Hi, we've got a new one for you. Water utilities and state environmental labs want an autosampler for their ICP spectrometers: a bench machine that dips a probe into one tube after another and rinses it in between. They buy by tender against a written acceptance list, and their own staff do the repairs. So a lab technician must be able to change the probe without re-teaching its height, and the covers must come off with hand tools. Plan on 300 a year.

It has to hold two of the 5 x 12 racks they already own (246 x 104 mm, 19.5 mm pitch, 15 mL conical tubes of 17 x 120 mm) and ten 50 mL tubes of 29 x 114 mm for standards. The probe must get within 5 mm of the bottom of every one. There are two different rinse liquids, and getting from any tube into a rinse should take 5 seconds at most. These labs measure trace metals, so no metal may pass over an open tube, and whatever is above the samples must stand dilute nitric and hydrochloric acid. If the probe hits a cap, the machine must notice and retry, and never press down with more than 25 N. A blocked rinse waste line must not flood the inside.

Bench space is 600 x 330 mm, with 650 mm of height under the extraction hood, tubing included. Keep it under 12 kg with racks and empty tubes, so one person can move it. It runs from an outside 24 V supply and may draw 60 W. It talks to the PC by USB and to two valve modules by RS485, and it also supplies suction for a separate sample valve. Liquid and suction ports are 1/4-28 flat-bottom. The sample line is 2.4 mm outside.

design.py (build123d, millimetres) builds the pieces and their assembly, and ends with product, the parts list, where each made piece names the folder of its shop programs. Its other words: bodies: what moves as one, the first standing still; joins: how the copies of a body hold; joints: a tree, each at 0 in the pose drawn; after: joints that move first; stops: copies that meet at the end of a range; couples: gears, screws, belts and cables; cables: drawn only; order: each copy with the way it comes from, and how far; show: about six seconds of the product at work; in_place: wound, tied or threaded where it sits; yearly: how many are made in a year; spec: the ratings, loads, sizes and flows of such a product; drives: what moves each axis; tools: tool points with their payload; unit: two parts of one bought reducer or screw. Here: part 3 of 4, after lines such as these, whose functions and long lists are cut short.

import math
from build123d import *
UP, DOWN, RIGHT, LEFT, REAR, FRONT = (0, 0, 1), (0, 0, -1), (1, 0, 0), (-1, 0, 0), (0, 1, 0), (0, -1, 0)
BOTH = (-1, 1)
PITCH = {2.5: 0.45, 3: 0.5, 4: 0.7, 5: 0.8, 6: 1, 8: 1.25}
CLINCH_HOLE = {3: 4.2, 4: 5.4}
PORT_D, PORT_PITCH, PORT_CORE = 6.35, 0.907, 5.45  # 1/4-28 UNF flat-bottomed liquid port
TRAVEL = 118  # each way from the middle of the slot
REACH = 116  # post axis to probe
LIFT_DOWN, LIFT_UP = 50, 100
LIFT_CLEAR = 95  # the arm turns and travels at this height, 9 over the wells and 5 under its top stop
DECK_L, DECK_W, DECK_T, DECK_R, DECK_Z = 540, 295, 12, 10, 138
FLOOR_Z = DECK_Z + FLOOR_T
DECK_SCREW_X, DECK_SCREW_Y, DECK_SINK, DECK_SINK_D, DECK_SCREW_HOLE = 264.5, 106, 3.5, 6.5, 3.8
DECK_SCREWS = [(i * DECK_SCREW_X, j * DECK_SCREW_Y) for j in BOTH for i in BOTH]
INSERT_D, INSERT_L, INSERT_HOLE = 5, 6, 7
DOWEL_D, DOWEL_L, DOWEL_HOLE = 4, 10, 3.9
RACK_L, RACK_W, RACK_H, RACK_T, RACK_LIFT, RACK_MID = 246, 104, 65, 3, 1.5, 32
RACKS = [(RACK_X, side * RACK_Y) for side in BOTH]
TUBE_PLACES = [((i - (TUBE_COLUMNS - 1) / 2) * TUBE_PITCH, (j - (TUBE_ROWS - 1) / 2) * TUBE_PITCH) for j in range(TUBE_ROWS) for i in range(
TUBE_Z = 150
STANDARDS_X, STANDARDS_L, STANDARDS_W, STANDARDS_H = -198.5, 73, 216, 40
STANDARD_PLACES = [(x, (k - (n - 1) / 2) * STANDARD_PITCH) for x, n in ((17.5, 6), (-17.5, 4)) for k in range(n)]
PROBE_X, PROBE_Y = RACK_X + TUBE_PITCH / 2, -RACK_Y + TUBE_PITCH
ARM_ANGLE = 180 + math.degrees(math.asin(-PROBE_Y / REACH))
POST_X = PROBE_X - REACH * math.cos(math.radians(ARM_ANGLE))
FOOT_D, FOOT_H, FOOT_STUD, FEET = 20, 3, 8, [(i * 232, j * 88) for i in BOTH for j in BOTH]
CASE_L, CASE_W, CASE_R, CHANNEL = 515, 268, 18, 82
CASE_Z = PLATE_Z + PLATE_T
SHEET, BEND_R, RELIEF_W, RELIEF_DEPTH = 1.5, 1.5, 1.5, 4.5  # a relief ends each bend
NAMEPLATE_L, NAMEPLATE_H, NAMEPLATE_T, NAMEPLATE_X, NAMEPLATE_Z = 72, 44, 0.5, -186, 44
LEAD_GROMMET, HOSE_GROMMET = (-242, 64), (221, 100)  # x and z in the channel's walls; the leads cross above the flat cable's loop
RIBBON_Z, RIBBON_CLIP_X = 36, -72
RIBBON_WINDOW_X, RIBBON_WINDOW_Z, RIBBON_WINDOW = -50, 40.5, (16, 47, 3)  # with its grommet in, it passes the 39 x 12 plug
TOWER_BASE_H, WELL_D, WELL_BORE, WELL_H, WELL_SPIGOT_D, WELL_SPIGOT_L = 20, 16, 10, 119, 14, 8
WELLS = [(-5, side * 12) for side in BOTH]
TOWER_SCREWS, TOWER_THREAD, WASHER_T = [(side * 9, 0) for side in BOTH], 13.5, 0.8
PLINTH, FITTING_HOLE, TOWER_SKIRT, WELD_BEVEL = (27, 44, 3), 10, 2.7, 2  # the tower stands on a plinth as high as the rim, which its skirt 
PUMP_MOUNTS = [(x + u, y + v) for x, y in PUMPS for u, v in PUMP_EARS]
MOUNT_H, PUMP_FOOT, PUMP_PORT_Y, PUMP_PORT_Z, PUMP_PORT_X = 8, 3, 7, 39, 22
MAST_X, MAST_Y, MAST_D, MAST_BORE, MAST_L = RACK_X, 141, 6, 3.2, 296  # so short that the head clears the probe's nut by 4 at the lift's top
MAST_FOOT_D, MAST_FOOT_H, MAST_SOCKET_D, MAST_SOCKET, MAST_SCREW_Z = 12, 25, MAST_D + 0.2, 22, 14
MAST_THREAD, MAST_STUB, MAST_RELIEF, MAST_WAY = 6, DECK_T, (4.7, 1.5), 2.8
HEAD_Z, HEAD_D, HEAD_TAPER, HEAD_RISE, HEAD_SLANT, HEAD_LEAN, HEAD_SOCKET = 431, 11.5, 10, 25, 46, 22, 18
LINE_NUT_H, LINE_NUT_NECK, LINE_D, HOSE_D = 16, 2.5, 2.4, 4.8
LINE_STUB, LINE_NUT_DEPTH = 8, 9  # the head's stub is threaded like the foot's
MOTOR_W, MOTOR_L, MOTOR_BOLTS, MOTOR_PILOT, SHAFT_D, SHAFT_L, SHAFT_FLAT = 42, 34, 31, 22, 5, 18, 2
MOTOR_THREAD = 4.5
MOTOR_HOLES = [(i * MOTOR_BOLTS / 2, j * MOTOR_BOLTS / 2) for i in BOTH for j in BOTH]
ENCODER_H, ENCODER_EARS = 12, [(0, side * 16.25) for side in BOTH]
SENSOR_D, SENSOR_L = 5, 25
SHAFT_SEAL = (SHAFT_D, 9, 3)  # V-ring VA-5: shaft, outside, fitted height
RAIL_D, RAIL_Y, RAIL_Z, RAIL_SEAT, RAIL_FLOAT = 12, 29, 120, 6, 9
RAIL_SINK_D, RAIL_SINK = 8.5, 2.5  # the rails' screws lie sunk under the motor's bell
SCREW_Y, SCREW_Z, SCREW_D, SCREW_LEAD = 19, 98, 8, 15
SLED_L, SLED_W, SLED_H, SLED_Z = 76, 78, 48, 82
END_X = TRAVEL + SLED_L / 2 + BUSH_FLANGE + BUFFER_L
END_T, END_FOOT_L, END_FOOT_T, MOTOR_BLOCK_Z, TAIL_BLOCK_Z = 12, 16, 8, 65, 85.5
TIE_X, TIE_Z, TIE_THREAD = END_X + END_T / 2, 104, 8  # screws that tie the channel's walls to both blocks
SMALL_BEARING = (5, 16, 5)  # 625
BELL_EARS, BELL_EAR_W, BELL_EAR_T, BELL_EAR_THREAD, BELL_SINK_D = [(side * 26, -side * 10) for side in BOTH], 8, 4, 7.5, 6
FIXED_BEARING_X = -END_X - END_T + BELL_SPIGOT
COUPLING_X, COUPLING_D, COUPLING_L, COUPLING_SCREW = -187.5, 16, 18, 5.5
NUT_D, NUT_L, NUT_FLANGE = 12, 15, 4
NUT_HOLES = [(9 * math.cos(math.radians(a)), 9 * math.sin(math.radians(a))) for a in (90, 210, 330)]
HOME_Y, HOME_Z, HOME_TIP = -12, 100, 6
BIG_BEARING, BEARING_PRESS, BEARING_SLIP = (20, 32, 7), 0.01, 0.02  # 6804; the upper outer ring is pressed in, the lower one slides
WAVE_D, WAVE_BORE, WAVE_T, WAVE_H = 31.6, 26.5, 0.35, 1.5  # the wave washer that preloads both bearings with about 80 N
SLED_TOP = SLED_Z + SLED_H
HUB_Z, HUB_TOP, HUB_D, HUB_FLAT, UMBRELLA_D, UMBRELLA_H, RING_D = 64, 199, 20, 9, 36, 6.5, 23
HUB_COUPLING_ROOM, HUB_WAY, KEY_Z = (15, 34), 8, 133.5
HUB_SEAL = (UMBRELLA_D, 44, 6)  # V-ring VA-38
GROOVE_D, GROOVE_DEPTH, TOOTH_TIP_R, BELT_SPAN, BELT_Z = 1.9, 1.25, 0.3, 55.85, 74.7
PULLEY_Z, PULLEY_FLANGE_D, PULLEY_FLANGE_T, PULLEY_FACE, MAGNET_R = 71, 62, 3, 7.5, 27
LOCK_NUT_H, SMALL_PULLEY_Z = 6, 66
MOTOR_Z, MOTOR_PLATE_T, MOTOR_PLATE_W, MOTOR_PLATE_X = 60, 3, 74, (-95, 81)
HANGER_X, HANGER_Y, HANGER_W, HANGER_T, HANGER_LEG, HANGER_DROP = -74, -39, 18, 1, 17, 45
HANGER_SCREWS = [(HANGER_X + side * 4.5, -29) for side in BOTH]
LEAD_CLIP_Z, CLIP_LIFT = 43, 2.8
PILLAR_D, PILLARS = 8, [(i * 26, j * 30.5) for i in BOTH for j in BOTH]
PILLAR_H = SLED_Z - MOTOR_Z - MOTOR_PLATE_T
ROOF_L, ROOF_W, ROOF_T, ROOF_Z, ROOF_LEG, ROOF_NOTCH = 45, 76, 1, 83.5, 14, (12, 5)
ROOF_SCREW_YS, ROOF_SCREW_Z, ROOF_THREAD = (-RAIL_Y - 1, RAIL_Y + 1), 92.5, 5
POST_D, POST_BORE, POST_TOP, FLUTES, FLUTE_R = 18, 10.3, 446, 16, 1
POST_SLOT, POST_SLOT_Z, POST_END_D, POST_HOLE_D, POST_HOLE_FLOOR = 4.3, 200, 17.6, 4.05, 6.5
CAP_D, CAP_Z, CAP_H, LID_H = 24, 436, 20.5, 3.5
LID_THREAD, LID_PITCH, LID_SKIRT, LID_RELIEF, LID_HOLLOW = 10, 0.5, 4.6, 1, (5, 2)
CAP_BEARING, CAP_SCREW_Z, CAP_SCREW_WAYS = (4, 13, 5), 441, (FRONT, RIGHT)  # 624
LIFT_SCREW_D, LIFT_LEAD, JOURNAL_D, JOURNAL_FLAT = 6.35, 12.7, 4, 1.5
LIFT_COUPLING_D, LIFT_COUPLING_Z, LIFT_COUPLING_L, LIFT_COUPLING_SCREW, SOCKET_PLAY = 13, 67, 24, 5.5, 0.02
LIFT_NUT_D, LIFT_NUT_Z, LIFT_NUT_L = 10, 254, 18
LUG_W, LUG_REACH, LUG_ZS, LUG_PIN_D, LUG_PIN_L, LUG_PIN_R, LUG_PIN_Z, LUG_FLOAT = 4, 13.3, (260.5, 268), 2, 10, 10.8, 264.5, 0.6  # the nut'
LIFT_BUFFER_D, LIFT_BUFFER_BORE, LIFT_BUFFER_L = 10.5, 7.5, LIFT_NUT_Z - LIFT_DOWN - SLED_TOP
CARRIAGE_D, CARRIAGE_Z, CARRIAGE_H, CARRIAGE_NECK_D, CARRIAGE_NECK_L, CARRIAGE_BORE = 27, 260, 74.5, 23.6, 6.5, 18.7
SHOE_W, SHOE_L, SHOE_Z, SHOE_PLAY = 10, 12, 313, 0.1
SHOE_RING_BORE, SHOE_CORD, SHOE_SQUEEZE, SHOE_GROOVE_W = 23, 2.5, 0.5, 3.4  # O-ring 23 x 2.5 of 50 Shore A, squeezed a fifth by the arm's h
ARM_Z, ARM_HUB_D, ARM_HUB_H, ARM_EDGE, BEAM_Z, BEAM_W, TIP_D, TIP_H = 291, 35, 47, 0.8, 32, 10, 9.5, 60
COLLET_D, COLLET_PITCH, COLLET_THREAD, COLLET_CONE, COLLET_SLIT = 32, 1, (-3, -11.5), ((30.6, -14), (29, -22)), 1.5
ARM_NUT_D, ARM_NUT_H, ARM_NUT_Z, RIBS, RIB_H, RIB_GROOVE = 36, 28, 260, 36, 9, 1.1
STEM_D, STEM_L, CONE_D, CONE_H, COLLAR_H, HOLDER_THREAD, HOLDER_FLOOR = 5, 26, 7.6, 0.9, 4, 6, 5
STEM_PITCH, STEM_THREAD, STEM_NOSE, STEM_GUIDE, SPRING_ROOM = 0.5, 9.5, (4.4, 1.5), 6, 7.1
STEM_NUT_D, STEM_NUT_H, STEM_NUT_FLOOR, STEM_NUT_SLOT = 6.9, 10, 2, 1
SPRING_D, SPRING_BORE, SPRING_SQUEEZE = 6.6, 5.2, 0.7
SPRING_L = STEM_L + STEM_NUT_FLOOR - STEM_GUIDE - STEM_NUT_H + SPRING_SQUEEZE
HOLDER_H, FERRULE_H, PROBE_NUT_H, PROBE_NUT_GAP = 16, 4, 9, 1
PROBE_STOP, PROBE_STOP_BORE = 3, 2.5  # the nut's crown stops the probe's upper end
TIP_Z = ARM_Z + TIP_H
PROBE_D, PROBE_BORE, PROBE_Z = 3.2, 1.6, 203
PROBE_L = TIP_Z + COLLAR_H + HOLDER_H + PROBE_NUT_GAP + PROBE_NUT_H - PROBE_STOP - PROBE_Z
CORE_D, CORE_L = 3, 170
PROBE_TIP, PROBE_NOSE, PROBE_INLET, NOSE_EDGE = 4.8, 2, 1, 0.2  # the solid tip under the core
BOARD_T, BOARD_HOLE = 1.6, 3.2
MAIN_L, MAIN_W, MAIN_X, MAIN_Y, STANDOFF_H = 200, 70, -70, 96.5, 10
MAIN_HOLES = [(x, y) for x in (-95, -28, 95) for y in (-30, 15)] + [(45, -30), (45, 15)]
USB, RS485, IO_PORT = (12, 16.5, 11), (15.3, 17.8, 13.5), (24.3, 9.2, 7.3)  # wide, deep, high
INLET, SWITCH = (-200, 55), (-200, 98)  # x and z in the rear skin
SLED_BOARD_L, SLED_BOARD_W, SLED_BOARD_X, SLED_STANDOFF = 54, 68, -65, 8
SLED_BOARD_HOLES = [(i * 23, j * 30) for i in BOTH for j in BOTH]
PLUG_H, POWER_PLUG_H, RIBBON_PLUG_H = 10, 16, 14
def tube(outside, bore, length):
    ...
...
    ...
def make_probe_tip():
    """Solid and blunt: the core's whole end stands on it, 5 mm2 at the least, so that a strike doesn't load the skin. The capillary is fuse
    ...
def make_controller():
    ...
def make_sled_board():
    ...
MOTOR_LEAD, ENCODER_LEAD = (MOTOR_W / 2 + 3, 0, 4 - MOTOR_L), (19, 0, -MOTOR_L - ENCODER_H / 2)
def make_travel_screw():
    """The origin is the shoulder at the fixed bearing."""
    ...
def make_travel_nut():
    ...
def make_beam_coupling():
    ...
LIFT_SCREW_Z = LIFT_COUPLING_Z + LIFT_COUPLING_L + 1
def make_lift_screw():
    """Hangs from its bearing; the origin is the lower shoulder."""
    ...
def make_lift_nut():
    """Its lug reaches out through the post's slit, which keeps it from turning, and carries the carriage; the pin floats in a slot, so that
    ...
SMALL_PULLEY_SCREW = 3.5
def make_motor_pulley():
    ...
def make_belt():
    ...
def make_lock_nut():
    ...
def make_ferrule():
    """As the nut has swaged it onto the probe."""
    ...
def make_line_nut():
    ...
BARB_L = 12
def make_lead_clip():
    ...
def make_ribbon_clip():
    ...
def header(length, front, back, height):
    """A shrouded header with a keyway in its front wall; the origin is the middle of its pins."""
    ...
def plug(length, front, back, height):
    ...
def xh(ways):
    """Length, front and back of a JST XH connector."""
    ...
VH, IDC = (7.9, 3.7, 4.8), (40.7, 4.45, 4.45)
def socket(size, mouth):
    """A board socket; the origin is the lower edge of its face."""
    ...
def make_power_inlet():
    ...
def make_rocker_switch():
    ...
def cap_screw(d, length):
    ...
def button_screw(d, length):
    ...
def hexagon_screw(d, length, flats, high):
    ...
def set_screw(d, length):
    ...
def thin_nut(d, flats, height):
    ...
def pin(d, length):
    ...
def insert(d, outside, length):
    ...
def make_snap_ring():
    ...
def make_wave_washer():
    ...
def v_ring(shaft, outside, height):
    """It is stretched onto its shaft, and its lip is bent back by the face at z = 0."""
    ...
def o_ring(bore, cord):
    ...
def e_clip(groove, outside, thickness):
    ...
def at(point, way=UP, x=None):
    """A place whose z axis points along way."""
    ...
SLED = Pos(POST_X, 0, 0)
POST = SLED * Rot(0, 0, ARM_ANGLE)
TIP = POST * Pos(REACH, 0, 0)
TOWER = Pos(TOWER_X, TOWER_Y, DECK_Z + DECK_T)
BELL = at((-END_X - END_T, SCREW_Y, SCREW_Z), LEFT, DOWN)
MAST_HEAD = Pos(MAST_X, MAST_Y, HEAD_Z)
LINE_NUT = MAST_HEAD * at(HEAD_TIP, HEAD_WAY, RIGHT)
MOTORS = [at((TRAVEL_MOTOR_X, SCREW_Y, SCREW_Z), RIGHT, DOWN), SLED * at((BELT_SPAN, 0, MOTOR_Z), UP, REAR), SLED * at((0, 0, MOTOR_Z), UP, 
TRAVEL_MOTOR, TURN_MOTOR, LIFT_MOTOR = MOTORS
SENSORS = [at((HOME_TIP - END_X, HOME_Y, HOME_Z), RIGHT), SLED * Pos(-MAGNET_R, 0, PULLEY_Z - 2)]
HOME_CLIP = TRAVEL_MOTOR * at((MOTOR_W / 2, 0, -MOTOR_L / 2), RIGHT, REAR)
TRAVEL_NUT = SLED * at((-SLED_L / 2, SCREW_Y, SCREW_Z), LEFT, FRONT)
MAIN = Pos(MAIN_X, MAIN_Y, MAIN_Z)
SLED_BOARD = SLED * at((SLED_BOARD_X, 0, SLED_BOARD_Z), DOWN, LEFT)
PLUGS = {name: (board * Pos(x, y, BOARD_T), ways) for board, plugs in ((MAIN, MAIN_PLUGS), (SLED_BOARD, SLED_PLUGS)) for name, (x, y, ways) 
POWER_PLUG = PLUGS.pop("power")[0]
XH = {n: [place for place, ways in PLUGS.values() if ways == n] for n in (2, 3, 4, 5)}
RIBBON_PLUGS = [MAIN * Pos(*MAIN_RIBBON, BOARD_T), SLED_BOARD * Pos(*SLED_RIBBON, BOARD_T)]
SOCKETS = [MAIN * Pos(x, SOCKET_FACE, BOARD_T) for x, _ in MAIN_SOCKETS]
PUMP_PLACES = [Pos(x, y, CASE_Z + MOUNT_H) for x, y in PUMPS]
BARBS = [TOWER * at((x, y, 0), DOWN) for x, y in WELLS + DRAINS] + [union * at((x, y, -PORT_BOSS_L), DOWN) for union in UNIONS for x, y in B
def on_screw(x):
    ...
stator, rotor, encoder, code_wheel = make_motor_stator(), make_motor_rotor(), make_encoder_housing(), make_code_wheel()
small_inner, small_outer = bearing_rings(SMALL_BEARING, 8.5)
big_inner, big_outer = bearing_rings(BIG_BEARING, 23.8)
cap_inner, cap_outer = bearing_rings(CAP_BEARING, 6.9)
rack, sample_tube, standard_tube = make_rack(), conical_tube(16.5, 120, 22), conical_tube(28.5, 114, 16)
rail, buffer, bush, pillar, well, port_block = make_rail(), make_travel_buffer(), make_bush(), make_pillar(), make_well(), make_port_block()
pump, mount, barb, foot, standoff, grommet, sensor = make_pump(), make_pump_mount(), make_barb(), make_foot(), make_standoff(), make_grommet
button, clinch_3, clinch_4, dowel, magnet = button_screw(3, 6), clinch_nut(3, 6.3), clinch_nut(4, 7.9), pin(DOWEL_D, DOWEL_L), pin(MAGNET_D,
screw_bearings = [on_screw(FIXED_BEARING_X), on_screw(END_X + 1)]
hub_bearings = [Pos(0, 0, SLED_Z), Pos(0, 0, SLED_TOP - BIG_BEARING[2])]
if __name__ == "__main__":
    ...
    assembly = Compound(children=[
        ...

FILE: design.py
        at((NAMEPLATE_X, -CASE_W / 2, NAMEPLATE_Z), FRONT, RIGHT) * make_nameplate(),  # Nameplate-1
        *[Pos(x, y, CASE_Z) * mount for x, y in PUMP_MOUNTS],  # Pump mount
        *[place * pump for place in PUMP_PLACES[:2]],  # Rinse pump
        PUMP_PLACES[2] * pump,  # Vacuum pump-1
        *[Pos(x, y, CASE_Z + MOUNT_H + PUMP_FOOT) * button for x, y in PUMP_MOUNTS],  # Pump screw
        *[Pos(x, y, CASE_Z) * standoff for x, y in PLATE_STANDOFFS],  # Standoff
        MAIN * make_controller(),  # Controller-1
        *[MAIN * Pos(x, y, BOARD_T) * button for x, y in MAIN_HOLES],  # Board screw
        *[SLED_BOARD * Pos(x, y, BOARD_T) * button for x, y in SLED_BOARD_HOLES],  # Board screw
        SOCKETS[0] * socket(USB, (8.5, 7.8)),  # USB socket-1
        *[place * socket(RS485, (11.8, 8.5)) for place in SOCKETS[1:3]],  # RS485 socket
        SOCKETS[3] * socket(IO_PORT, (22.9, 5.5)),  # IO socket-1
        POWER_PLUG * header(*VH, 10),  # Power header-1
        POWER_PLUG * plug(*VH, POWER_PLUG_H),  # Power plug-1
        *[place * header(*xh(2), 7) for place in XH[2]],  # Pump header
        *[place * plug(*xh(2), PLUG_H) for place in XH[2]],  # Pump plug
        *[place * header(*xh(3), 7) for place in XH[3]],  # Sensor header
        *[place * plug(*xh(3), PLUG_H) for place in XH[3]],  # Sensor plug
        *[place * header(*xh(4), 7) for place in XH[4]],  # Motor header
        *[place * plug(*xh(4), PLUG_H) for place in XH[4]],  # Motor plug
        *[place * header(*xh(5), 7) for place in XH[5]],  # Encoder header
        *[place * plug(*xh(5), PLUG_H) for place in XH[5]],  # Encoder plug
        *[place * header(*IDC, 9) for place in RIBBON_PLUGS],  # Ribbon header
        *[place * plug(*IDC, RIBBON_PLUG_H) for place in RIBBON_PLUGS],  # Ribbon plug
        at((INLET[0], CASE_W / 2, INLET[1]), REAR, RIGHT) * make_power_inlet(),  # Power inlet-1
        *[at((x, CASE_W / 2 - SHEET, z), FRONT) * clinch_3 for x, z in INLET_SCREWS],  # Inlet nut
        *[at((x, CASE_W / 2 + 1.5, z), REAR) * button for x, z in INLET_SCREWS],  # Inlet screw
        at((SWITCH[0], CASE_W / 2, SWITCH[1]), REAR, RIGHT) * make_rocker_switch(),  # Power switch-1
        Pos(0, 0, DECK_Z) * make_deck(),  # Deck-1
        *[at((x, y, DECK_Z - SHEET), DOWN) * clinch_3 for x, y in DECK_SCREWS],  # Deck nut
        *[Pos(x, y, DECK_Z + DECK_T - DECK_SINK) * cap_screw(3, 12) for x, y in DECK_SCREWS],  # Deck screw
        *[at((x, y, DECK_Z), DOWN) * insert(4, INSERT_D, INSERT_L) for x, y in DECK_INSERTS],  # Deck insert
        *[Pos(x, y, DECK_Z - DOWEL_L / 2) * dowel for x, y in DECK_DOWELS],  # Dowel
        *[Pos(x, y, FLOOR_Z - DOWEL_L / 2) * dowel for x, y in DECK_PINS],  # Dowel
        Pos(-END_X, 0, DECK_Z) * make_motor_block(),  # Motor block-1
        Pos(END_X, 0, DECK_Z) * make_tail_block(),  # Tail block-1
        *[at((x, y, DECK_Z - END_FOOT_T), DOWN) * cap_screw(4, 14) for x, y in DECK_INSERTS],  # Block screw
        *[at((end * TIE_X, side * (CHANNEL / 2 + SHEET), TIE_Z), (0, side, 0)) * button_screw(4, 8) for side in BOTH for end in BOTH],  # Tie screw
        *[at((-END_X - RAIL_SEAT, side * RAIL_Y, RAIL_Z), RIGHT) * rail for side in BOTH],  # Rail
        *[at((RAIL_SINK - END_X - END_T, side * RAIL_Y, RAIL_Z), LEFT) * button_screw(4, 12) for side in BOTH],  # Rail screw
        *[at((end * END_X, -RAIL_Y, RAIL_Z), (-end, 0, 0)) * buffer for end in BOTH],  # Travel buffer
        BELL * make_motor_bell(),  # Motor bell-1
        *[BELL * Pos(x, y, BELL_EAR_T) * cap_screw(3, 10) for x, y in BELL_EARS],  # Bell screw
        *[place * stator for place in MOTORS],  # Motor stator
        *[place * rotor for place in MOTORS],  # Motor rotor
        *[place * Pos(0, 0, 2) * v_ring(*SHAFT_SEAL) for place in MOTORS[1:]],  # Shaft seal
        *[place * Pos(0, 0, -MOTOR_L) * encoder for place in MOTORS],  # Encoder housing
        *[place * Pos(0, 0, -MOTOR_L) * code_wheel for place in MOTORS],  # Code wheel
        *[place * at((x, y, -MOTOR_L - 2), DOWN) * button_screw(2.5, 6) for place in MOTORS for x, y in ENCODER_EARS],  # Encoder screw
        on_screw(FIXED_BEARING_X + SMALL_BEARING[2]) * make_travel_screw(),  # Travel screw-1
        *[place * small_inner for place in screw_bearings],  # Screw bearing inner
        *[place * small_outer for place in screw_bearings],  # Screw bearing outer
        on_screw(FIXED_BEARING_X - 0.7) * e_clip(4, 9, 0.7),  # Screw clip-1
        on_screw(COUPLING_X) * make_beam_coupling(),  # Beam coupling-1
        *[on_screw(COUPLING_X + end * COUPLING_SCREW) * at((SHAFT_FLAT + 5, 0, 0), RIGHT) * set_screw(3, 5) for end in BOTH],  # Coupling screw
        *[place * sensor for place in SENSORS],  # Home sensor
        at((-END_X - END_T, HOME_Y, HOME_Z), LEFT, UP) * thin_nut(SENSOR_D, 8, 2.5),  # Sensor nut-1
        SLED * at((-MAGNET_R, 0, MOTOR_Z), DOWN, REAR) * thin_nut(SENSOR_D, 8, 2.5),  # Sensor nut-2
        SLED * Pos(0, 0, SLED_Z) * make_sled(),  # Sled-1
        *[SLED * at((end * SLED_L / 2, side * RAIL_Y, RAIL_Z), (end, 0, 0)) * bush for end in BOTH for side in BOTH],  # Bush
        TRAVEL_NUT * make_travel_nut(),  # Travel nut-1

        *[TRAVEL_NUT * Pos(x, y, NUT_FLANGE) * cap_screw(3, 10) for x, y in NUT_HOLES],  # Nut screw
        SLED * Pos(0, 0, SLED_Z) * at(SLED_MAGNET, RIGHT) * magnet,  # Home magnet-1
        POST * Pos(-MAGNET_R, 0, PULLEY_Z) * magnet,  # Home magnet-2
        *[SLED * Pos(0, 0, z) * make_snap_ring() for z in (SLED_Z + BIG_BEARING[2] + WAVE_H, SLED_Z + SLED_GROOVES[1])],  # Snap ring
        SLED * Pos(0, 0, SLED_Z + BIG_BEARING[2]) * make_wave_washer(),  # Wave washer-1
        *[SLED * place * big_outer for place in hub_bearings],  # Hub bearing outer
        *[POST * place * big_inner for place in hub_bearings],  # Hub bearing inner
        *[SLED * Pos(x, y, SLED_Z - PILLAR_H) * pillar for x, y in PILLARS],  # Pillar
        SLED * Pos(0, 0, MOTOR_Z) * make_motor_plate(),  # Motor plate-1
        *[SLED * at((x, y, MOTOR_Z), DOWN) * button_screw(4, 35) for x, y in PILLARS],  # Pillar screw
        *[place * Pos(x, y, MOTOR_PLATE_T) * cap_screw(3, 6) for place in (LIFT_MOTOR, TRAVEL_MOTOR) for x, y in MOTOR_HOLES],  # Motor screw
        *[TURN_MOTOR * Pos(x, y, MOTOR_PLATE_T) * hexagon_screw(3, 6, 5.5, 2) for x, y in MOTOR_HOLES],  # Tension screw
        SLED * Pos(HANGER_X, HANGER_Y, MOTOR_Z) * make_ribbon_hanger(),  # Ribbon hanger-1
        *[SLED * at((x, y, MOTOR_Z - HANGER_T), DOWN) * button_screw(3, 4) for x, y in HANGER_SCREWS],  # Hanger screw
        SLED * at((HANGER_X, HANGER_Y + HANGER_T, RIBBON_Z), REAR, RIGHT) * make_ribbon_clip(),  # Ribbon clip-2
        SLED * at((0, MOTOR_W / 2, LEAD_CLIP_Z), REAR, RIGHT) * make_lead_clip(),  # Lead clip-1
        HOME_CLIP * make_lead_clip(),  # Lead clip-2
        *[SLED * at((x, y, MOTOR_Z + MOTOR_PLATE_T), DOWN) * tube(CLINCH_HOLE[3], 3, SLED_STANDOFF) for x, y in PLATE_BOARD_HOLES],  # Sled standoff
        SLED_BOARD * make_sled_board(),  # Sled board-1
        TURN_MOTOR * Pos(0, 0, SMALL_PULLEY_Z - MOTOR_Z) * make_motor_pulley(),  # Motor pulley-1
        TURN_MOTOR * at((SHAFT_FLAT + 4, 0, SMALL_PULLEY_Z - MOTOR_Z + SMALL_PULLEY_SCREW), RIGHT) * set_screw(3, 4),  # Shaft screw-1
        SLED * Pos(0, 0, BELT_Z) * make_belt(),  # Belt-1
        SLED * Pos(SLED_L / 2, 0, ROOF_Z) * make_drip_roof(),  # Drip roof-1
        *[SLED * at((SLED_L / 2 + ROOF_T, y, ROOF_SCREW_Z), RIGHT) * button_screw(3, 5) for y in ROOF_SCREW_YS],  # Roof screw
        POST * Pos(0, 0, HUB_Z) * make_post_hub(),  # Post hub-1
        POST * Pos(0, 0, SLED_TOP) * v_ring(*HUB_SEAL),  # Hub seal-1
        POST * Pos(0, 0, SLED_Z + BIG_BEARING[2]) * make_bearing_spacer(),  # Bearing spacer-1
        POST * Pos(0, 0, PULLEY_Z) * make_post_pulley(),  # Post pulley-1
        POST * Pos(0, 0, PULLEY_Z - LOCK_NUT_H) * make_lock_nut(),  # Lock nut-1
        POST * Pos(0, 0, SLED_TOP) * make_post(),  # Post-1
        POST * at((-POST_HOLE_FLOOR - 10, 0, KEY_Z), LEFT) * set_screw(4, 10),  # Post key-1
        *[POST * Pos(0, 0, z) * make_lift_buffer() for z in (SLED_TOP, POST_TOP - LIFT_BUFFER_L)],  # Lift buffer
        POST * Pos(0, 0, CAP_Z) * make_cap(),  # Cap-1
        *[POST * at((0, 0, CAP_SCREW_Z), way) * Pos(0, 0, POST_HOLE_FLOOR + 5) * set_screw(4, 5) for way in CAP_SCREW_WAYS],  # Cap screw
        POST * Pos(0, 0, POST_TOP) * cap_outer,  # Cap bearing outer-1
        POST * Pos(0, 0, POST_TOP) * cap_inner,  # Cap bearing inner-1
        SLED * Pos(0, 0, POST_TOP + CAP_BEARING[2]) * e_clip(3.2, 7, 0.6),  # Lift clip-1
        POST * Pos(0, 0, CAP_Z + CAP_H) * make_cap_lid(),  # Cap lid-1
        LIFT_MOTOR * Pos(0, 0, LIFT_COUPLING_Z - MOTOR_Z) * make_lift_coupling(),  # Lift coupling-1
        LIFT_MOTOR * at((SHAFT_FLAT + 4, 0, LIFT_COUPLING_Z - MOTOR_Z + LIFT_COUPLING_SCREW), RIGHT) * set_screw(3, 4),  # Shaft screw-2
        LIFT_MOTOR * Pos(0, 0, LIFT_SCREW_Z - MOTOR_Z) * make_lift_screw(),  # Lift screw-1
        POST * Pos(0, 0, LIFT_NUT_Z) * make_lift_nut(),  # Lift nut-1
        POST * Pos(0, 0, CARRIAGE_Z) * make_carriage(),  # Carriage-1
        POST * Pos(0, 0, SHOE_Z - SHOE_L / 2) * make_guide_shoe(),  # Guide shoe-1
        POST * Pos(0, 0, SHOE_Z) * o_ring(SHOE_RING_BORE, SHOE_CORD),  # Shoe ring-1
        POST * at((-LUG_PIN_R, -LUG_PIN_L / 2, LUG_PIN_Z), REAR) * pin(LUG_PIN_D, LUG_PIN_L),  # Lug pin-1
        POST * Pos(0, 0, ARM_Z) * make_arm(),  # Arm-1
        POST * Pos(0, 0, ARM_NUT_Z) * make_arm_nut(),  # Arm nut-1
        TIP * Pos(0, 0, TIP_Z) * make_aligner(),  # Probe aligner-1
        TIP * Pos(0, 0, TIP_Z - STEM_GUIDE + SPRING_SQUEEZE / 2 - SPRING_L) * make_aligner_spring(),  # Aligner spring-1
        TIP * Pos(0, 0, TIP_Z - STEM_L - STEM_NUT_FLOOR) * make_aligner_nut(),  # Aligner nut-1
        TIP * Pos(0, 0, TIP_Z + COLLAR_H) * make_probe_holder(),  # Probe holder-1
        TIP * Pos(0, 0, TIP_Z + COLLAR_H + HOLDER_FLOOR) * make_ferrule(),  # Ferrule-1
        TIP * Pos(0, 0, TIP_Z + COLLAR_H + HOLDER_H + PROBE_NUT_GAP) * make_probe_nut(),  # Probe nut-1
        TIP * Pos(0, 0, PROBE_Z + PROBE_NOSE) * make_probe(),  # Probe-1
        TIP * Pos(0, 0, PROBE_Z) * make_probe_tip(),  # Probe tip-1
        TIP * Pos(0, 0, PROBE_Z + PROBE_TIP) * tube(CORE_D, PROBE_BORE, CORE_L),  # Probe core-1
        TOWER * Pos(0, 0, -TOWER_SKIRT) * make_tower_shell(),  # Tower shell-1
        TOWER * make_tower_base(),  # Tower base-1
        *[TOWER * Pos(x, y, TOWER_BASE_H) * well for x, y in WELLS],  # Rinse well
        *[at((x, y, DECK_Z), DOWN) * tube(9, 4.3, WASHER_T) for x, y in DECK_TOWER_SCREWS],  # Tower washer
        *[at((x, y, DECK_Z - WASHER_T), DOWN) * cap_screw(4, 25) for x, y in DECK_TOWER_SCREWS],  # Tower screw
        Pos(MAST_X, MAST_Y, DECK_Z + DECK_T) * make_mast_foot(),  # Mast foot-1
        at((MAST_X, MAST_Y + MAST_D / 2 + 3, DECK_Z + DECK_T + MAST_SCREW_Z), REAR) * set_screw(3, 3),  # Mast screw-1
        Pos(MAST_X, MAST_Y, HEAD_Z + HEAD_SOCKET - MAST_L) * make_mast(),  # Mast-1
        LINE_NUT * make_mast_head(),  # Mast head-1
        LINE_NUT * make_line_nut(),  # Line nut-1
        Pos(STANDARDS_X, 0, FLOOR_Z) * make_standards_block(),  # Standards block-1
        *[Pos(STANDARDS_X + x, y, TUBE_Z) * standard_tube for x, y in STANDARD_PLACES],  # Standard tube
        *[Pos(x, y, FLOOR_Z + RACK_LIFT) * rack for x, y in RACKS],  # Rack
        *[Pos(x + u, y + v, TUBE_Z) * sample_tube for x, y in RACKS for u, v in TUBE_PLACES],  # Sample tube
    ])


# ---------------------------------------------------------------- the product
def copies(name, first, last=None):
    """Name-first to Name-last; with one number, Name-1 to that one."""
    return [f"{name}-{k}" for k in (range(first, last + 1) if last else range(1, first + 1))]


def made(name, material, finish, **more):
    return {name: {"folder": name.lower().replace(" ", "_"), "material": material, "finish": finish, **more}}


def bought(what, *names, **more):
    return {name: {"bought": what, **more} for name in names}


def thread(male, d, start, end, pitch=None):
    return {"male": male, "d": d, "pitch": pitch or PITCH[d], "from": list(start), "to": list(end)}


def axial(male, d, z0, z1, pitch=None):
    return thread(male, d, (0, 0, z0), (0, 0, z1), pitch)


def joined(names, other, how):
    return [[name, other, how] for name in names]


def paired(names, others, how):
    return [[name, other, how] for name, other in zip(names, others)]


def put(names, way, travel):
    return {"put": [names] if isinstance(names, str) else names, "from": list(way), "travel": travel}


def first(*names):
    return {"put": list(names)}


def group(name, *steps):
    return {"group": name, "steps": list(steps)}


def point(place, local=(0, 0, 0)):
    return [round(v, 3) for v in (place * Pos(*local)).position]


def heading(place, local):
    return [round(b - a, 3) for a, b in zip(point(place), point(place, local))]


def end(body, place, local, way):
    """A cable's point on a unit, given in that unit's own coordinates."""
    return [body, point(place, local), heading(place, way)]


def via(body, x, y, z, way):
    return [body, [x + (POST_X if body == "sled" else 0), y, z], list(way)]


def into(body, name):
    return end(body, PLUGS[name][0], (0, 0, PLUG_H), DOWN)


def off_barb(place):
    return end("base", place, (0, 0, BARB_L), UP)


def onto_barb(place):
    return end("base", place, (0, 0, BARB_L), DOWN)


def onto_pump(k, side):
    return end("base", PUMP_PLACES[k], (PUMP_PORT_X, side * PUMP_PORT_Y, PUMP_PORT_Z), LEFT)


def through_rear(dx, dz, way=REAR):
    return via("base", LEAD_X + dx, WALL_Y, LEAD_Z + dz, way)


def through_front(dx, dz, way):
    return via("base", HOSE_X + dx, -WALL_Y, HOSE_Z + dz, way)


def cable(d, finish, *through):
    return {"d": d, "finish": finish, "through": list(through)}


BLACK, WHITE, NATURAL, POWDER = "#161616 plastic", "#e6e9ee plastic", "#efebd8 plastic", "#121212 paint"
ALLOY, SHEET_ALLOY, ACETAL = "aluminium 6061-T6", "aluminium 5052-H32", "acetal (POM)"
STAINLESS_RACE, STAINLESS_CLIP = ({"finish": "stainless steel", "material": grade} for grade in ("stainless steel 420", "stainless spring steel 301"))
STEPPER = "NEMA 17 stepper motor 42 x 34, two shafts, 0.28 N m, 1.2 A"
ENCODER = "optical kit encoder, 1000 lines with index, 5 V"
TRAVEL_SET, LIFT_SET = "lead screw 8 x 15, coated stainless, machined ends, with polymer flange nut", "lead screw 6.35 x 12.7, coated stainless, machined ends, with PPS lug nut"
ARM_BACK = heading(POST, LEFT)
(LEAD_X, LEAD_Z), (HOSE_X, HOSE_Z), WALL_Y = LEAD_GROMMET, HOSE_GROMMET, CHANNEL / 2 + SHEET / 2
RIBBON_FRONT, RIBBON_REAR, CLIP_Y = HANGER_Y + HANGER_T + 1.5, CHANNEL / 2 - 1.5, MOTOR_W / 2 + CLIP_LIFT
LEAD, SIGNAL, HOSE = "black rubber", "grey plastic", "#eef0ea plastic"
WELL_1, WELL_2, DRAIN_1, DRAIN_2, WASTE_2, WASTE_1, SUPPLY_1, SUPPLY_2, VACUUM_IN, VACUUM_OUT = BARBS
ALL_TUBES, RINSE_LIFT = 2 * len(TUBE_PLACES), -25
MAIN_LEADS = (("Power", 1), ("Pump", 1), ("Pump", 2), ("Pump", 3), ("Motor", 1), ("Encoder", 1), ("Sensor", 1), ("Ribbon", 1))


def aim(x, y, way):
    """The joint values that bring the probe over a point, with the arm reaching to the right (1) or to the left (-1)."""
    dx = way * math.sqrt(REACH ** 2 - y ** 2)
    return {"travel": x - dx - POST_X, "turn": math.degrees(math.atan2(y, dx)) - ARM_ANGLE}


def motor_steps(k):
    """A motor with the encoder on its tail."""
    return [first(f"Motor stator-{k}", f"Motor rotor-{k}"), put([f"Encoder housing-{k}", f"Code wheel-{k}"], heading(MOTORS[k - 1], DOWN), 20),
            put(copies("Encoder screw", 2 * k - 1, 2 * k), heading(MOTORS[k - 1], DOWN), 20)]


product = {
    "name": "2DXCi autocorrecting ICP autosampler",
    "yearly": 300,
    "pieces": {
        **made("Deck", "PP", WHITE, threads=[thread(False, MAST_THREAD, (MAST_X, MAST_Y, DECK_T), (MAST_X, MAST_Y, 0))]),
        **made("Bottom plate", "PP", WHITE),
        **made("Front skin", SHEET_ALLOY, POWDER), **made("Rear skin", SHEET_ALLOY, POWDER),
        **made("Front wall", SHEET_ALLOY, POWDER), **made("Rear wall", SHEET_ALLOY, POWDER),
        **made("Rinse panel", SHEET_ALLOY, POWDER), **made("Vacuum panel", SHEET_ALLOY, POWDER), **made("Drive shroud", SHEET_ALLOY, POWDER),
        **made("Nameplate", "PC", "#1550b4 plastic"),
        **made("Port block", "PP", "white plastic"),
        **made("Motor block", ALLOY, "aluminium"), **made("Tail block", ALLOY, "aluminium"), **made("Motor bell", ALLOY, "aluminium"),
        **made("Rail", "stainless steel 316", "stainless steel"),
        **made("Travel buffer", "TPU", "#c8842a plastic"), **made("Lift buffer", "TPU", BLACK),
        **made("Sled", ALLOY, "aluminium"), **made("Motor plate", SHEET_ALLOY, "aluminium"), **made("Ribbon hanger", SHEET_ALLOY, "aluminium"), **made("Pillar", ALLOY, "aluminium"),
        **made("Drip roof", SHEET_ALLOY, POWDER),
        **made("Post hub", ALLOY, POWDER), **made("Bearing spacer", ALLOY, "aluminium"), **made("Post pulley", ALLOY, "aluminium"),
        **made("Lift coupling", "stainless steel 303", "stainless steel"),
        **made("Post", "PPS-GF40", BLACK),
        # Over the samples stand only plastics that bear dilute nitric and hydrochloric acid.
        **made("Cap", "PVC", BLACK, threads=[axial(False, LID_THREAD, CAP_H, CAP_SEAT, LID_PITCH)]),
        **made("Cap lid", "PVC", BLACK, threads=[axial(True, LID_THREAD, -LID_RELIEF, -LID_SKIRT, LID_PITCH)]),
        **made("Carriage", "HDPE", BLACK), **made("Guide shoe", "HDPE", BLACK),
        **made("Arm", "PVC", BLACK, threads=[axial(True, COLLET_D, *COLLET_THREAD, COLLET_PITCH)]),
        **made("Arm nut", "PVC", BLACK, threads=[axial(False, COLLET_D, ARM_NUT_H, ARM_NUT_H - 9, COLLET_PITCH)]),
        **made("Probe aligner", "PTFE", "white plastic"),
        **made("Aligner spring", "silicone", "#c9552e plastic"), **made("Aligner nut", "PPSU", BLACK, threads=[axial(False, STEM_D, STEM_NUT_H, STEM_NUT_H - STEM_NUT_THREAD, STEM_PITCH)]),
        **made("Probe holder", "PPSU", BLACK, threads=[axial(False, HOLDER_THREAD, HOLDER_H, HOLDER_H - HOLDER_TAPPED), axial(True, STEM_D, STEM_END + STEM_NOSE[1], STEM_END + STEM_THREAD, STEM_PITCH)]),
        **made("Probe nut", "PPSU", BLACK, threads=[axial(True, HOLDER_THREAD, -2, -PROBE_NUT_SHANK)]),
        **made("Probe", "PTFE", "#2a2a2e plastic", set=True),
        **made("Probe tip", "PTFE", HOSE),  # PFA as PTFE
        **made("Tower shell", "PP", NATURAL), **made("Tower base", "PP", NATURAL), **made("Rinse well", "PP", NATURAL),
        **made("Mast foot", "stainless steel 316", "stainless steel", threads=[axial(True, MAST_THREAD, -MAST_RELIEF[1], -MAST_STUB)]),
        **made("Mast", "PBT-GF30", "#e2e4cf plastic"),
        **made("Mast head", "PP", "white plastic", threads=[axial(True, MAST_THREAD, MAST_RELIEF[1], LINE_STUB)]),
        **made("Standards block", "PP", "#f2f2f0 plastic"),
        **made("Controller", "FR4", "green plastic"), **made("Sled board", "FR4", "green plastic"),
        **bought(STEPPER, "Motor stator", finish="dark grey paint", grams=175,
                 threads=[thread(False, 3, (x, y, 0), (x, y, -MOTOR_THREAD)) for x, y in MOTOR_HOLES] + [thread(False, 2.5, (x, y, -MOTOR_L), (x, y, 5 - MOTOR_L)) for x, y in ENCODER_EARS]),
        **bought(STEPPER, "Motor rotor", finish="steel", grams=55),
        **bought(ENCODER, "Encoder housing", finish=BLACK, grams=10), **bought(ENCODER, "Code wheel", finish="aluminium", grams=2),
        **bought("Hall switch, M5 threaded barrel, 5 V", "Home sensor", finish="stainless steel", grams=3, threads=[axial(True, SENSOR_D, 0, -SENSOR_L)]),
        **bought(TRAVEL_SET, "Travel screw", finish="dark grey paint", material="stainless steel 304", grams=115), **bought(TRAVEL_SET, "Travel nut", finish="#d8cf8a plastic", material=ACETAL, grams=4),
        # The lift nut is no catalogue nut: the screw's maker cuts it to this drawing, and supplies it fitted to its screw.
        **bought(LIFT_SET, "Lift screw", finish=BLACK, material="stainless steel 304", grams=70), **bought(LIFT_SET, "Lift nut", finish=BLACK, material="PPS-GF40", grams=2),
        **bought("pultruded carbon-fibre tube 3 x 1.6 x 170, 130 GPa", "Probe core", finish=BLACK, material="carbon fibre", grams=1.4),
        **bought("dowel pin 2 x 10, PEEK", "Lug pin", finish="#b9a88a plastic", material="PPSU", grams=0.1),  # PEEK as PPSU
        **bought("ORING 23x2.5", "Shoe ring", finish="#c9552e plastic", material="silicone"),
        **bought("V-ring VA-38, FKM", "Hub seal", finish="black rubber", material="rubber FKM", grams=3), **bought("V-ring VA-5, FKM", "Shaft seal", finish="black rubber", material="rubber FKM", grams=0.2),
        **bought("wave washer for 32 mm bearings, 26.5 x 31.6 x 0.35, free height 3, stainless", "Wave washer", finish="stainless steel", material="stainless spring steel 301", grams=0.6, flexible=True),
        **bought("beam coupling 16 x 18, bores 5 and 5", "Beam coupling", finish="aluminium", material=ALLOY, grams=8,
                 threads=[thread(False, 3, (COUPLING_D / 2, 0, side * COUPLING_SCREW), (SHAFT_D / 2, 0, side * COUPLING_SCREW)) for side in BOTH]),
        **bought("flanged dry polymer plain bearing 12 x 14 x 15", "Bush", finish="#d8cf8a plastic", material=ACETAL, grams=1),
        **bought("timing pulley HTD 3M, 18 teeth, bore 5", "Motor pulley", finish="aluminium", material=ALLOY, grams=7,
                 threads=[thread(False, 3, (7, 0, SMALL_PULLEY_SCREW), (SHAFT_D / 2, 0, SMALL_PULLEY_SCREW))]),
        **bought("timing belt HTD 225-3M-06", "Belt", finish="black rubber", material="rubber", grams=4),
        **bought("KM4 lock nut M20 x 1, stainless", "Lock nut", finish="stainless steel", material="stainless steel 304", grams=19, threads=[axial(False, HUB_D, 0, LOCK_NUT_H, 1)]),
        **bought("snap ring for bores SB 32, stainless", "Snap ring", finish="stainless steel", material="stainless spring steel 301", grams=2, flexible=True),
        # All bearings are stainless, with a rubber lip seal on each side (2RS).
        **bought("BEARING 6804", "Hub bearing inner", "Hub bearing outer", **STAINLESS_RACE),
        **bought("BEARING 625", "Screw bearing inner", "Screw bearing outer", **STAINLESS_RACE),
        **bought("BEARING 624", "Cap bearing inner", "Cap bearing outer", **STAINLESS_RACE),
        **bought("diaphragm liquid pump 24 V 4 W, 100 mL/min, PTFE diaphragm", "Rinse pump", finish="light grey plastic", grams=90),
        **bought("diaphragm vacuum pump 24 V 6 W, PTFE diaphragm", "Vacuum pump", finish="light grey plastic", grams=110),
        **bought("anti-vibration mount 10 x 8, M3 male and female", "Pump mount", finish="#202020 plastic", grams=2, threads=[axial(True, 3, 0, -6), axial(False, 3, MOUNT_H, MOUNT_H - 4)]),
        **bought("hose barb adapter 1/4-28 to 3.2 mm, bottom sealing, PP", "Hose barb", finish="white plastic", material="PP", grams=0.5, threads=[axial(True, PORT_D, 0.8, -4.5, PORT_PITCH)]),
        **bought("hexagon union nut M6 for 2.4 tube, PFA", "Line nut", finish="#eeece4 plastic", material="PTFE", grams=2, threads=[axial(False, MAST_THREAD, 0, LINE_NUT_DEPTH)]),  # PFA as PTFE
        **bought("flangeless ferrule for 3.2 mm (1/8 in) tube, ETFE", "Ferrule", finish="white plastic", material="PTFE", grams=0.1),  # ETFE as PTFE
        **bought("instrument foot 20 x 3 with M4 x 8 stud", "Foot", finish="black rubber", grams=3, threads=[axial(True, 4, FOOT_H, FOOT_H + FOOT_STUD)]),
        **bought("hexagon standoff M3 x 10, male and female", "Standoff", finish="brass", material="brass C360", grams=2, threads=[axial(True, 3, 0, -6), axial(False, 3, STANDOFF_H, STANDOFF_H - 6)]),
        **bought("rubber grommet 15 x 20 x 1.5", "Grommet", finish="black rubber", material="rubber EPDM", grams=1),
        **bought("rectangular rubber grommet 13 x 44 x 1.5", "Ribbon grommet", finish="black rubber", material="rubber EPDM", grams=1),
        **bought("self-adhesive cable clip 12 x 12", "Lead clip", finish="light grey plastic", material="PA6", grams=0.5),
        **bought("self-adhesive flat cable clip, 26 ways", "Ribbon clip", finish="light grey plastic", material="PVC", grams=2),
        **bought("USB-B socket", "USB socket", finish="steel", grams=4), **bought("RJ45 socket", "RS485 socket", finish=BLACK, grams=3),
        **bought("terminal header 3.81 mm, 6 ways", "IO socket", finish="green plastic", grams=2),
        **bought("JST VH connector, 2 ways, 10 A", "Power header", "Power plug", finish="white plastic", grams=1),
        **bought("JST XH connector, 2 ways, 3 A", "Pump header", "Pump plug", finish="white plastic", grams=0.3),
        **bought("JST XH connector, 3 ways, 3 A", "Sensor header", "Sensor plug", finish="white plastic", grams=0.3),
        **bought("JST XH connector, 4 ways, 3 A", "Motor header", "Motor plug", finish="white plastic", grams=0.4),
        **bought("JST XH connector, 5 ways, 3 A", "Encoder header", "Encoder plug", finish="white plastic", grams=0.5),
        **bought("IDC connector 2.54 mm, 26 ways, with strain relief", "Ribbon header", "Ribbon plug", finish="grey plastic", grams=3),
        **bought("4-pin power DIN panel socket, 24 V 7.5 A", "Power inlet", finish=BLACK, grams=8),
        **bought("SWITCH rocker", "Power switch"),
        **bought("tube rack 5 x 12 for 17 mm tubes, PP", "Rack", finish="#f6f6f6 plastic", material="PP", grams=150, prop=True),
        **bought("conical tube 15 mL, 17 x 120", "Sample tube", finish="#dfe3ee plastic", material="PP", grams=5, prop=True),
        **bought("conical tube 50 mL, 29 x 114", "Standard tube", finish="#e8e9ec plastic", material="PP", grams=9, prop=True),
        **bought("ISO7380 M4x10", "Floor screw", finish="stainless steel"), **bought("ISO7380 M4x8", "Tie screw", finish="stainless steel"),
        **bought("ISO7380 M3x5", "Panel screw", finish="blackened steel"), **bought("ISO7380 M3x6", "Inlet screw", finish="blackened steel"),
        **bought("ISO7380 M3x4", "Port screw", "Hanger screw", finish="stainless steel"), **bought("ISO4017 M3x6", "Tension screw", finish="stainless steel"),
        **bought("ISO7380 M3x6", "Pump screw", "Board screw", finish="stainless steel"),
        **bought("ISO7380 M3x5", "Shroud screw", "Roof screw", finish="stainless steel"), **bought("ISO7380 M2.5x6", "Encoder screw", finish="stainless steel"),
        **bought("ISO4762 M3x6", "Motor screw", finish="stainless steel"), **bought("ISO4762 M3x10", "Nut screw", "Bell screw", finish="stainless steel"),
        **bought("ISO4762 M3x12", "Deck screw", finish="stainless steel"),
        **bought("ISO4762 M4x14", "Block screw", finish="stainless steel"), **bought("ISO7380 M4x12", "Rail screw", finish="stainless steel"), **bought("ISO4762 M4x25", "Tower screw", finish="stainless steel"),
        **bought("ISO7380 M4x35", "Pillar screw", finish="stainless steel"), **bought("ISO7089 M4", "Tower washer", finish="stainless steel"),
        **bought("ISO4026 M3x4", "Shaft screw", finish="stainless steel"), **bought("ISO4026 M3x5", "Coupling screw", finish="stainless steel"),
        **bought("ISO4026 M4x10", "Post key", finish="stainless steel"), **bought("ISO4026 M3x3", "Mast screw", finish="stainless steel"),
        **bought("ISO4026 M4x5", "Cap screw", finish=BLACK, material="PPSU"),  # PEEK as PPSU
        **bought("CLINCH M4", "Floor nut"), **bought("CLINCH M3", "Shroud nut", "Panel nut", "Inlet nut"), **bought("CLINCH M3", "Deck nut", finish="blackened steel"),
        **bought("STANDOFF M3x8", "Sled standoff"), **bought("INSERT M4x6", "Deck insert"), **bought("INSERT M3x3", "Port insert"),
        **bought("grooved pin ISO 8745 4 x 10, grooved on half its length", "Dowel", finish="stainless steel", material="stainless steel 303", grams=1),
        **bought("ISO4035 M5", "Sensor nut", finish="stainless steel"), **bought("DIN6799 4", "Screw clip", **STAINLESS_CLIP), **bought("DIN6799 3.2", "Lift clip", **STAINLESS_CLIP), **bought("MAGNET 4x2", "Home magnet"),
    },
    "bodies": {
        "base": ["Bottom plate-1"],
        "travel rotor": ["Motor rotor-1", "Code wheel-1", "Beam coupling-1", *copies("Coupling screw", 2), "Travel screw-1", *copies("Screw bearing inner", 2), "Screw clip-1"],
        "sled": ["Sled-1", *copies("Bush", 4), "Travel nut-1", *copies("Nut screw", 3), "Home magnet-1", *copies("Snap ring", 2), "Wave washer-1", *copies("Hub bearing outer", 2), *copies("Pillar", 4), "Motor plate-1",
                 *copies("Pillar screw", 4), *copies("Motor screw", 4), *copies("Tension screw", 4), *copies("Motor stator", 2, 3), *copies("Encoder housing", 2, 3), *copies("Encoder screw", 3, 6),
                 "Home sensor-2", "Sensor nut-2", *copies("Sled standoff", 4), "Sled board-1", *copies("Board screw", 9, 12), "Belt-1",
                 "Ribbon hanger-1", *copies("Hanger screw", 2), "Ribbon clip-2", "Lead clip-1", "Drip roof-1", *copies("Roof screw", 2),
                 *[f"{kind} {half}-{k}" for kind, numbers in (("Motor", (2, 3)), ("Encoder", (2, 3)), ("Sensor", (2,)), ("Ribbon", (2,))) for half in ("header", "plug") for k in numbers]],
        "turn rotor": ["Motor rotor-2", "Code wheel-2", "Motor pulley-1", "Shaft screw-1", "Shaft seal-1"],
        "post": ["Post hub-1", *copies("Hub bearing inner", 2), "Bearing spacer-1", "Post pulley-1", "Home magnet-2", "Lock nut-1", "Post-1", "Post key-1", "Hub seal-1",
                 *copies("Lift buffer", 2), "Cap-1", *copies("Cap screw", 2), "Cap bearing outer-1", "Cap lid-1"],
        "lift rotor": ["Motor rotor-3", "Code wheel-3", "Lift coupling-1", "Shaft screw-2", "Shaft seal-2", "Lift screw-1", "Cap bearing inner-1", "Lift clip-1"],
        "arm": ["Carriage-1", "Guide shoe-1", "Shoe ring-1", "Lift nut-1", "Lug pin-1", "Arm-1", "Arm nut-1", "Probe aligner-1", "Aligner spring-1", "Aligner nut-1",
                "Probe holder-1", "Ferrule-1", "Probe nut-1", "Probe-1", "Probe tip-1", "Probe core-1"],
    },
    "joins": [
        *[[name, sheet, "press"] for k, sheet in enumerate(("Front wall-1", "Rear wall-1", "Front skin-1", "Rear skin-1")) for name in copies("Floor nut", 3 * k + 1, 3 * k + 3)],

        *joined(copies("Panel nut", 3), "Front wall-1", "press"), *joined(copies("Panel nut", 4, 5), "Rear wall-1", "press"),
        *joined(copies("Deck nut", 2), "Front skin-1", "press"), *joined(copies("Deck nut", 3, 4) + copies("Inlet nut", 2), "Rear skin-1", "press"),
        *joined(copies("Shroud nut", 4), "Drive shroud-1", "press"),
        *joined(copies("Grommet", 2), "Front wall-1", "snap"), *joined(["Grommet-3", "Ribbon grommet-1"], "Rear wall-1", "snap"),
        *paired([*copies("Ribbon clip", 2), *copies("Lead clip", 2)], ["Rear wall-1", "Ribbon hanger-1", "Motor stator-3", "Motor stator-1"], "glue"),
        ["Power switch-1", "Rear skin-1", "snap"], ["Nameplate-1", "Front skin-1", "glue"],
        *joined(["USB socket-1", *copies("RS485 socket", 2), "IO socket-1", "Power header-1", *copies("Pump header", 3), "Sensor header-1", "Motor header-1",
                 "Encoder header-1", "Ribbon header-1"], "Controller-1", "solder"),
        *joined(["Sensor header-2", *copies("Motor header", 2, 3), *copies("Encoder header", 2, 3), "Ribbon header-2"], "Sled board-1", "solder"),
        *joined(copies("Deck insert", 4) + copies("Dowel", 6), "Deck-1", "press"), *paired(copies("Port insert", 3), copies("Port block", 3), "press"),
        *joined(copies("Travel buffer", 2), "Rail-1", "press"),
        *paired(copies("Code wheel", 3), copies("Motor rotor", 3), "press"),
        *joined(copies("Screw bearing inner", 2), "Travel screw-1", "press"), ["Screw clip-1", "Travel screw-1", "snap"],
        *joined(copies("Snap ring", 2), "Sled-1", "snap"),
        *joined(copies("Bush", 4) + copies("Pillar", 4) + ["Hub bearing outer-2"], "Sled-1", "press"), *joined(copies("Sled standoff", 4), "Motor plate-1", "press"),
        ["Home magnet-1", "Sled-1", "glue"], ["Home magnet-2", "Post pulley-1", "glue"],
        ["Hub seal-1", "Post hub-1", "press"], *paired(copies("Shaft seal", 2), copies("Motor rotor", 2, 3), "press"),
        # The epoxy that bonds the post also fills its flutes in the hub.
        ["Post-1", "Post hub-1", "glue"], *joined(copies("Lift buffer", 2), "Post-1", "press"),
        ["Cap bearing inner-1", "Lift screw-1", "press"], ["Lift clip-1", "Lift screw-1", "snap"], ["Lug pin-1", "Carriage-1", "press"], ["Shoe ring-1", "Carriage-1", "snap"],
        # Thread locker on what turns or shakes
        *joined(copies("Coupling screw", 2), "Beam coupling-1", "glue"), *paired(copies("Shaft screw", 2), ["Motor pulley-1", "Lift coupling-1"], "glue"),
        *joined(["Lock nut-1", "Post key-1"], "Post hub-1", "glue"), *joined(copies("Nut screw", 3), "Sled-1", "glue"), *paired(copies("Pump screw", 6), copies("Pump mount", 6), "glue"),
        # The probe's skin is shrunk on its core and fused to its tip, and the probe nut swages the ferrule on skin and core.
        ["Probe-1", "Probe core-1", "crimp"], ["Probe tip-1", "Probe-1", "weld"], ["Ferrule-1", "Probe-1", "crimp"], ["Probe aligner-1", "Probe holder-1", "press"],
        # The wells are spin-welded into the base, and the base is hot-gas welded into the shell from below; the bead lies between skirt and plinth.
        ["Tower base-1", "Tower shell-1", "weld"], *joined(copies("Rinse well", 2), "Tower base-1", "weld"),
        ["Mast head-1", "Mast-1", "press"],
        *joined(["Standards block-1", *copies("Rack", 2)], "Deck-1", "rests"), *joined(copies("Standard tube", 10), "Standards block-1", "rests"),
        *joined(copies("Sample tube", len(TUBE_PLACES)), "Rack-1", "rests"), *joined(copies("Sample tube", len(TUBE_PLACES) + 1, ALL_TUBES), "Rack-2", "rests"),
    ],
    "joints": [
        {"name": "travel", "type": "slide", "on": "base", "moves": "sled", "at": [POST_X, -RAIL_Y, RAIL_Z], "axis": RIGHT, "range": [-TRAVEL - POST_X, TRAVEL - POST_X], "after": {"lift": LIFT_CLEAR}},
        {"name": "turn", "type": "hinge", "on": "sled", "moves": "post", "at": [POST_X, 0, SLED_TOP], "axis": UP, "range": [-ARM_ANGLE - 10, 350 - ARM_ANGLE], "after": {"lift": LIFT_CLEAR}},
        {"name": "lift", "type": "slide", "on": "post", "moves": "arm", "at": [POST_X, 0, ARM_Z], "axis": UP, "range": [-LIFT_DOWN, LIFT_UP]},
        {"name": "travel rotor", "type": "hinge", "on": "base", "moves": "travel rotor", "at": [FIXED_BEARING_X, SCREW_Y, SCREW_Z], "axis": RIGHT},
        {"name": "turn rotor", "type": "hinge", "on": "sled", "moves": "turn rotor", "at": point(TURN_MOTOR), "axis": UP},
        {"name": "lift rotor", "type": "hinge", "on": "sled", "moves": "lift rotor", "at": point(LIFT_MOTOR), "axis": UP},
    ],
    "stops": [
        {"joint": "travel", "at": -TRAVEL - POST_X, "between": ["Bush-1", "Travel buffer-1"]}, {"joint": "travel", "at": TRAVEL - POST_X, "between": ["Bush-3", "Travel buffer-2"]},
        {"joint": "lift", "at": -LIFT_DOWN, "between": ["Lift nut-1", "Lift buffer-1"]}, {"joint": "lift", "at": LIFT_UP, "between": ["Lift nut-1", "Lift buffer-2"]},
    ],
    "couples": [
        {"follows": "travel rotor", "drive": "travel", "ratio": -360 / SCREW_LEAD, "between": ["Travel screw-1", "Travel nut-1"], "unit": True},
        {"follows": "turn rotor", "drive": "turn", "between": ["Motor pulley-1", "Post pulley-1"], "belt": "Belt-1"},
        {"follows": "lift rotor", "drive": "lift", "ratio": -360 / LIFT_LEAD, "between": ["Lift screw-1", "Lift nut-1"], "unit": True},
    ],
    # At 1.2 A a motor gives 0.18 N m running and 0.28 N m at rest; the screws pass 0.72 of it, the belt nine tenths. The drivers are set to 0.85 A (travel), 1.2 A (turn) and 0.6 A (lift).
    # The lift's shunts allow no more than that, 50 N upward. Going down, a divider on its direction line cuts it to 0.24 A: 13 N running, and a stall at 20 N, which its encoder reports.
    # The probe's tip yields at 76 N, and its core, 120 free and with the tip free to skid, buckles at 80 N.
    "drives": [
        {"joint": "travel", "by": ["Motor stator-1", "Motor rotor-1"], "rated": 35, "peak": 58, "speed": 250},
        {"joint": "turn", "by": ["Motor stator-2", "Motor rotor-2"], "rated": 0.48, "peak": 0.75, "speed": 270},
        {"joint": "lift", "by": ["Motor stator-3", "Motor rotor-3"], "rated": 25, "peak": 50, "speed": 200, "with": "turn"},
    ],
    "tools": [{"on": "Probe tip-1", "at": [PROBE_X, PROBE_Y, PROBE_Z], "payload_kg": 0.05}],
    # Supply: 24 V, 6 A from an outside unit -> inlet -> rocker switch (it cuts every drive) -> J1 -> 3 A slow-blow fuse in a holder, which that unit can blow. There is no stop button.
    # 24 V, 2.5 A at most: three TMC2226 drivers (1.35 A rms at most with their shunts, the lift's 0.6 A; a third of the set current at rest) and three pump switches (0.25 A each).
    # 5 V, 0.4 A, from a TPS5430: encoders and Hall switches. 3.3 V, 0.15 A, from an AMS1117: STM32F405 and two RS485 transceivers.
    # Travel motor: driver U4, J2. Travel encoder: timer 3, J3. Travel home switch: J4.
    # Turn motor (U5), lift motor (U6), their encoders (timers 4 and 8) and the turn home switch: J5, the flat cable (two cores a motor wire), the sled board.
    # Rinse pumps 1 and 2, vacuum pump: Q1 to Q3, each held off by 4.7 kOhm until the processor drives it, with a flyback diode and a 0.5 A resettable fuse, J6 to J8. No brakes and no fan.
    # Host and valve modules: USB on J9 behind a USBLC6-2 array (U9); RS485 on J10 and J11, each behind an SM712 (D6, D7).
    # Homing: the lift runs gently onto its top buffer and backs off 5; travel and turn find their switches; only then, at a known angle of the post, the lift takes its encoder's index.
    "cables": [
        # Sample line: its capillary lines the probe; with a heavier wall it arches to the mast and runs down inside it toward the spectrometer.
        # It slides in the line nut, which is only its guide: the farthest tubes draw 90 mm of the slack behind the housing.
        cable(PROBE_BORE, HOSE, end("arm", TIP, (0, 0, PROBE_Z + PROBE_NOSE), UP), end("arm", TIP, (0, 0, PROBE_Z + PROBE_L), UP)),
        cable(LINE_D, HOSE, end("arm", TIP, (0, 0, PROBE_Z + PROBE_L), UP), end("arm", TIP, (0, 0, PROBE_Z + PROBE_L + 2 * PROBE_STOP), UP), via("arm", -6, -42, 472, (-0.2, 0.3, 1)), via("base", -10, 72, 549, (0.35, 1, 0)),
              end("base", LINE_NUT, (0, 0, LINE_NUT_H), DOWN), end("base", LINE_NUT, (0, 0, 3 - HEAD_SLANT), DOWN), end("base", MAST_HEAD, (0, 0, HEAD_RISE - 3), DOWN),
              via("base", MAST_X, MAST_Y, DECK_Z - 15, DOWN), via("base", MAST_X + 30, MAST_Y, 50, (0.6, 0, -1)), via("base", MAST_X + 90, MAST_Y + 2, LINE_D / 2, RIGHT)),
        # 24 V, with a loop that lets the rear skin stand off while its lead is plugged
        cable(2, "red plastic", via("base", INLET[0] - 2.5, CASE_W / 2 - 16, INLET[1] + 2.5, FRONT), via("base", SWITCH[0] - 2.5, 100, 78, UP), via("base", SWITCH[0] - 2.5, CASE_W / 2 - 17, SWITCH[1], REAR)),
        cable(2, "red plastic", via("base", SWITCH[0] + 2.5, CASE_W / 2 - 17, SWITCH[1], FRONT), via("base", -228, 82, 112, (-0.3, -1, 0.3)), via("base", -200, 58, 120, RIGHT),
              via("base", -160, 74, 100, (0.3, 0, -1)), end("base", POWER_PLUG, (-2, 0, POWER_PLUG_H), DOWN)),
        cable(2, LEAD, via("base", INLET[0] + 2.5, CASE_W / 2 - 16, INLET[1] - 2.5, FRONT), via("base", -228, 88, 80, (-0.3, -0.5, 1)), via("base", -200, 62, 112, RIGHT),
              via("base", -156, 78, 96, (0.3, 0, -1)), end("base", POWER_PLUG, (2, 0, POWER_PLUG_H), DOWN)),
        # Travel motor, encoder and home switch. The switch's lead is clipped under the motor; all three stay above the flat cable's loop.
        cable(3, LEAD, end("base", TRAVEL_MOTOR, MOTOR_LEAD, RIGHT), via("base", -236, 29, LEAD_Z, REAR), through_rear(4, 0), via("base", -215, 56, 62, RIGHT), via("base", -155, 61, 58, RIGHT), into("base", "travel motor")),
        cable(2.5, SIGNAL, end("base", TRAVEL_MOTOR, ENCODER_LEAD, RIGHT), through_rear(-4, 1), via("base", -215, 65, 66, RIGHT), via("base", -140, 64, 62, RIGHT), into("base", "travel encoder")),
        cable(2, SIGNAL, end("base", SENSORS[0], (0, 0, -SENSOR_L), DOWN), via("base", -216, HOME_Y, 83, (-0.6, 0.3, -0.7)),
              *[end("base", HOME_CLIP, (x, 0, CLIP_LIFT), RIGHT) for x in (-7, 7)], through_rear(1, 4.5, (-0.5, 1, 0)), via("base", -232, 60, 71, (1, 0.3, 0)), via("base", -130, 59, 67, RIGHT), into("base", "travel home")),
        cable(1, SIGNAL, end("sled", RIBBON_PLUGS[1], (0, 0, RIBBON_PLUG_H), UP), via("sled", SLED_BOARD_X + 6, -27, RIBBON_Z - 4, (0.3, -1, 0)),
              via("sled", HANGER_X + 8, RIBBON_FRONT, RIBBON_Z, LEFT), via("sled", HANGER_X - 8, RIBBON_FRONT, RIBBON_Z, LEFT), via("base", RIBBON_CLIP_X - 8, RIBBON_REAR, RIBBON_Z, RIGHT),
              via("base", RIBBON_CLIP_X + 8, RIBBON_REAR, RIBBON_Z, RIGHT), via("base", RIBBON_WINDOW_X - 4, RIBBON_REAR - 1.5, RIBBON_Z, RIGHT), via("base", RIBBON_WINDOW_X, WALL_Y + 0.5, RIBBON_Z, REAR),
              via("base", RIBBON_WINDOW_X - 4, 60, 46, REAR), end("base", RIBBON_PLUGS[0], (0, 0, RIBBON_PLUG_H), DOWN)),
        # on the sled
        cable(3, LEAD, end("sled", LIFT_MOTOR, MOTOR_LEAD, RIGHT), via("sled", -41, -4, 30, LEFT), into("sled", "lift motor")),
        cable(2.5, SIGNAL, end("sled", LIFT_MOTOR, ENCODER_LEAD, RIGHT), via("sled", -55, -4, 22, LEFT), into("sled", "lift encoder")),
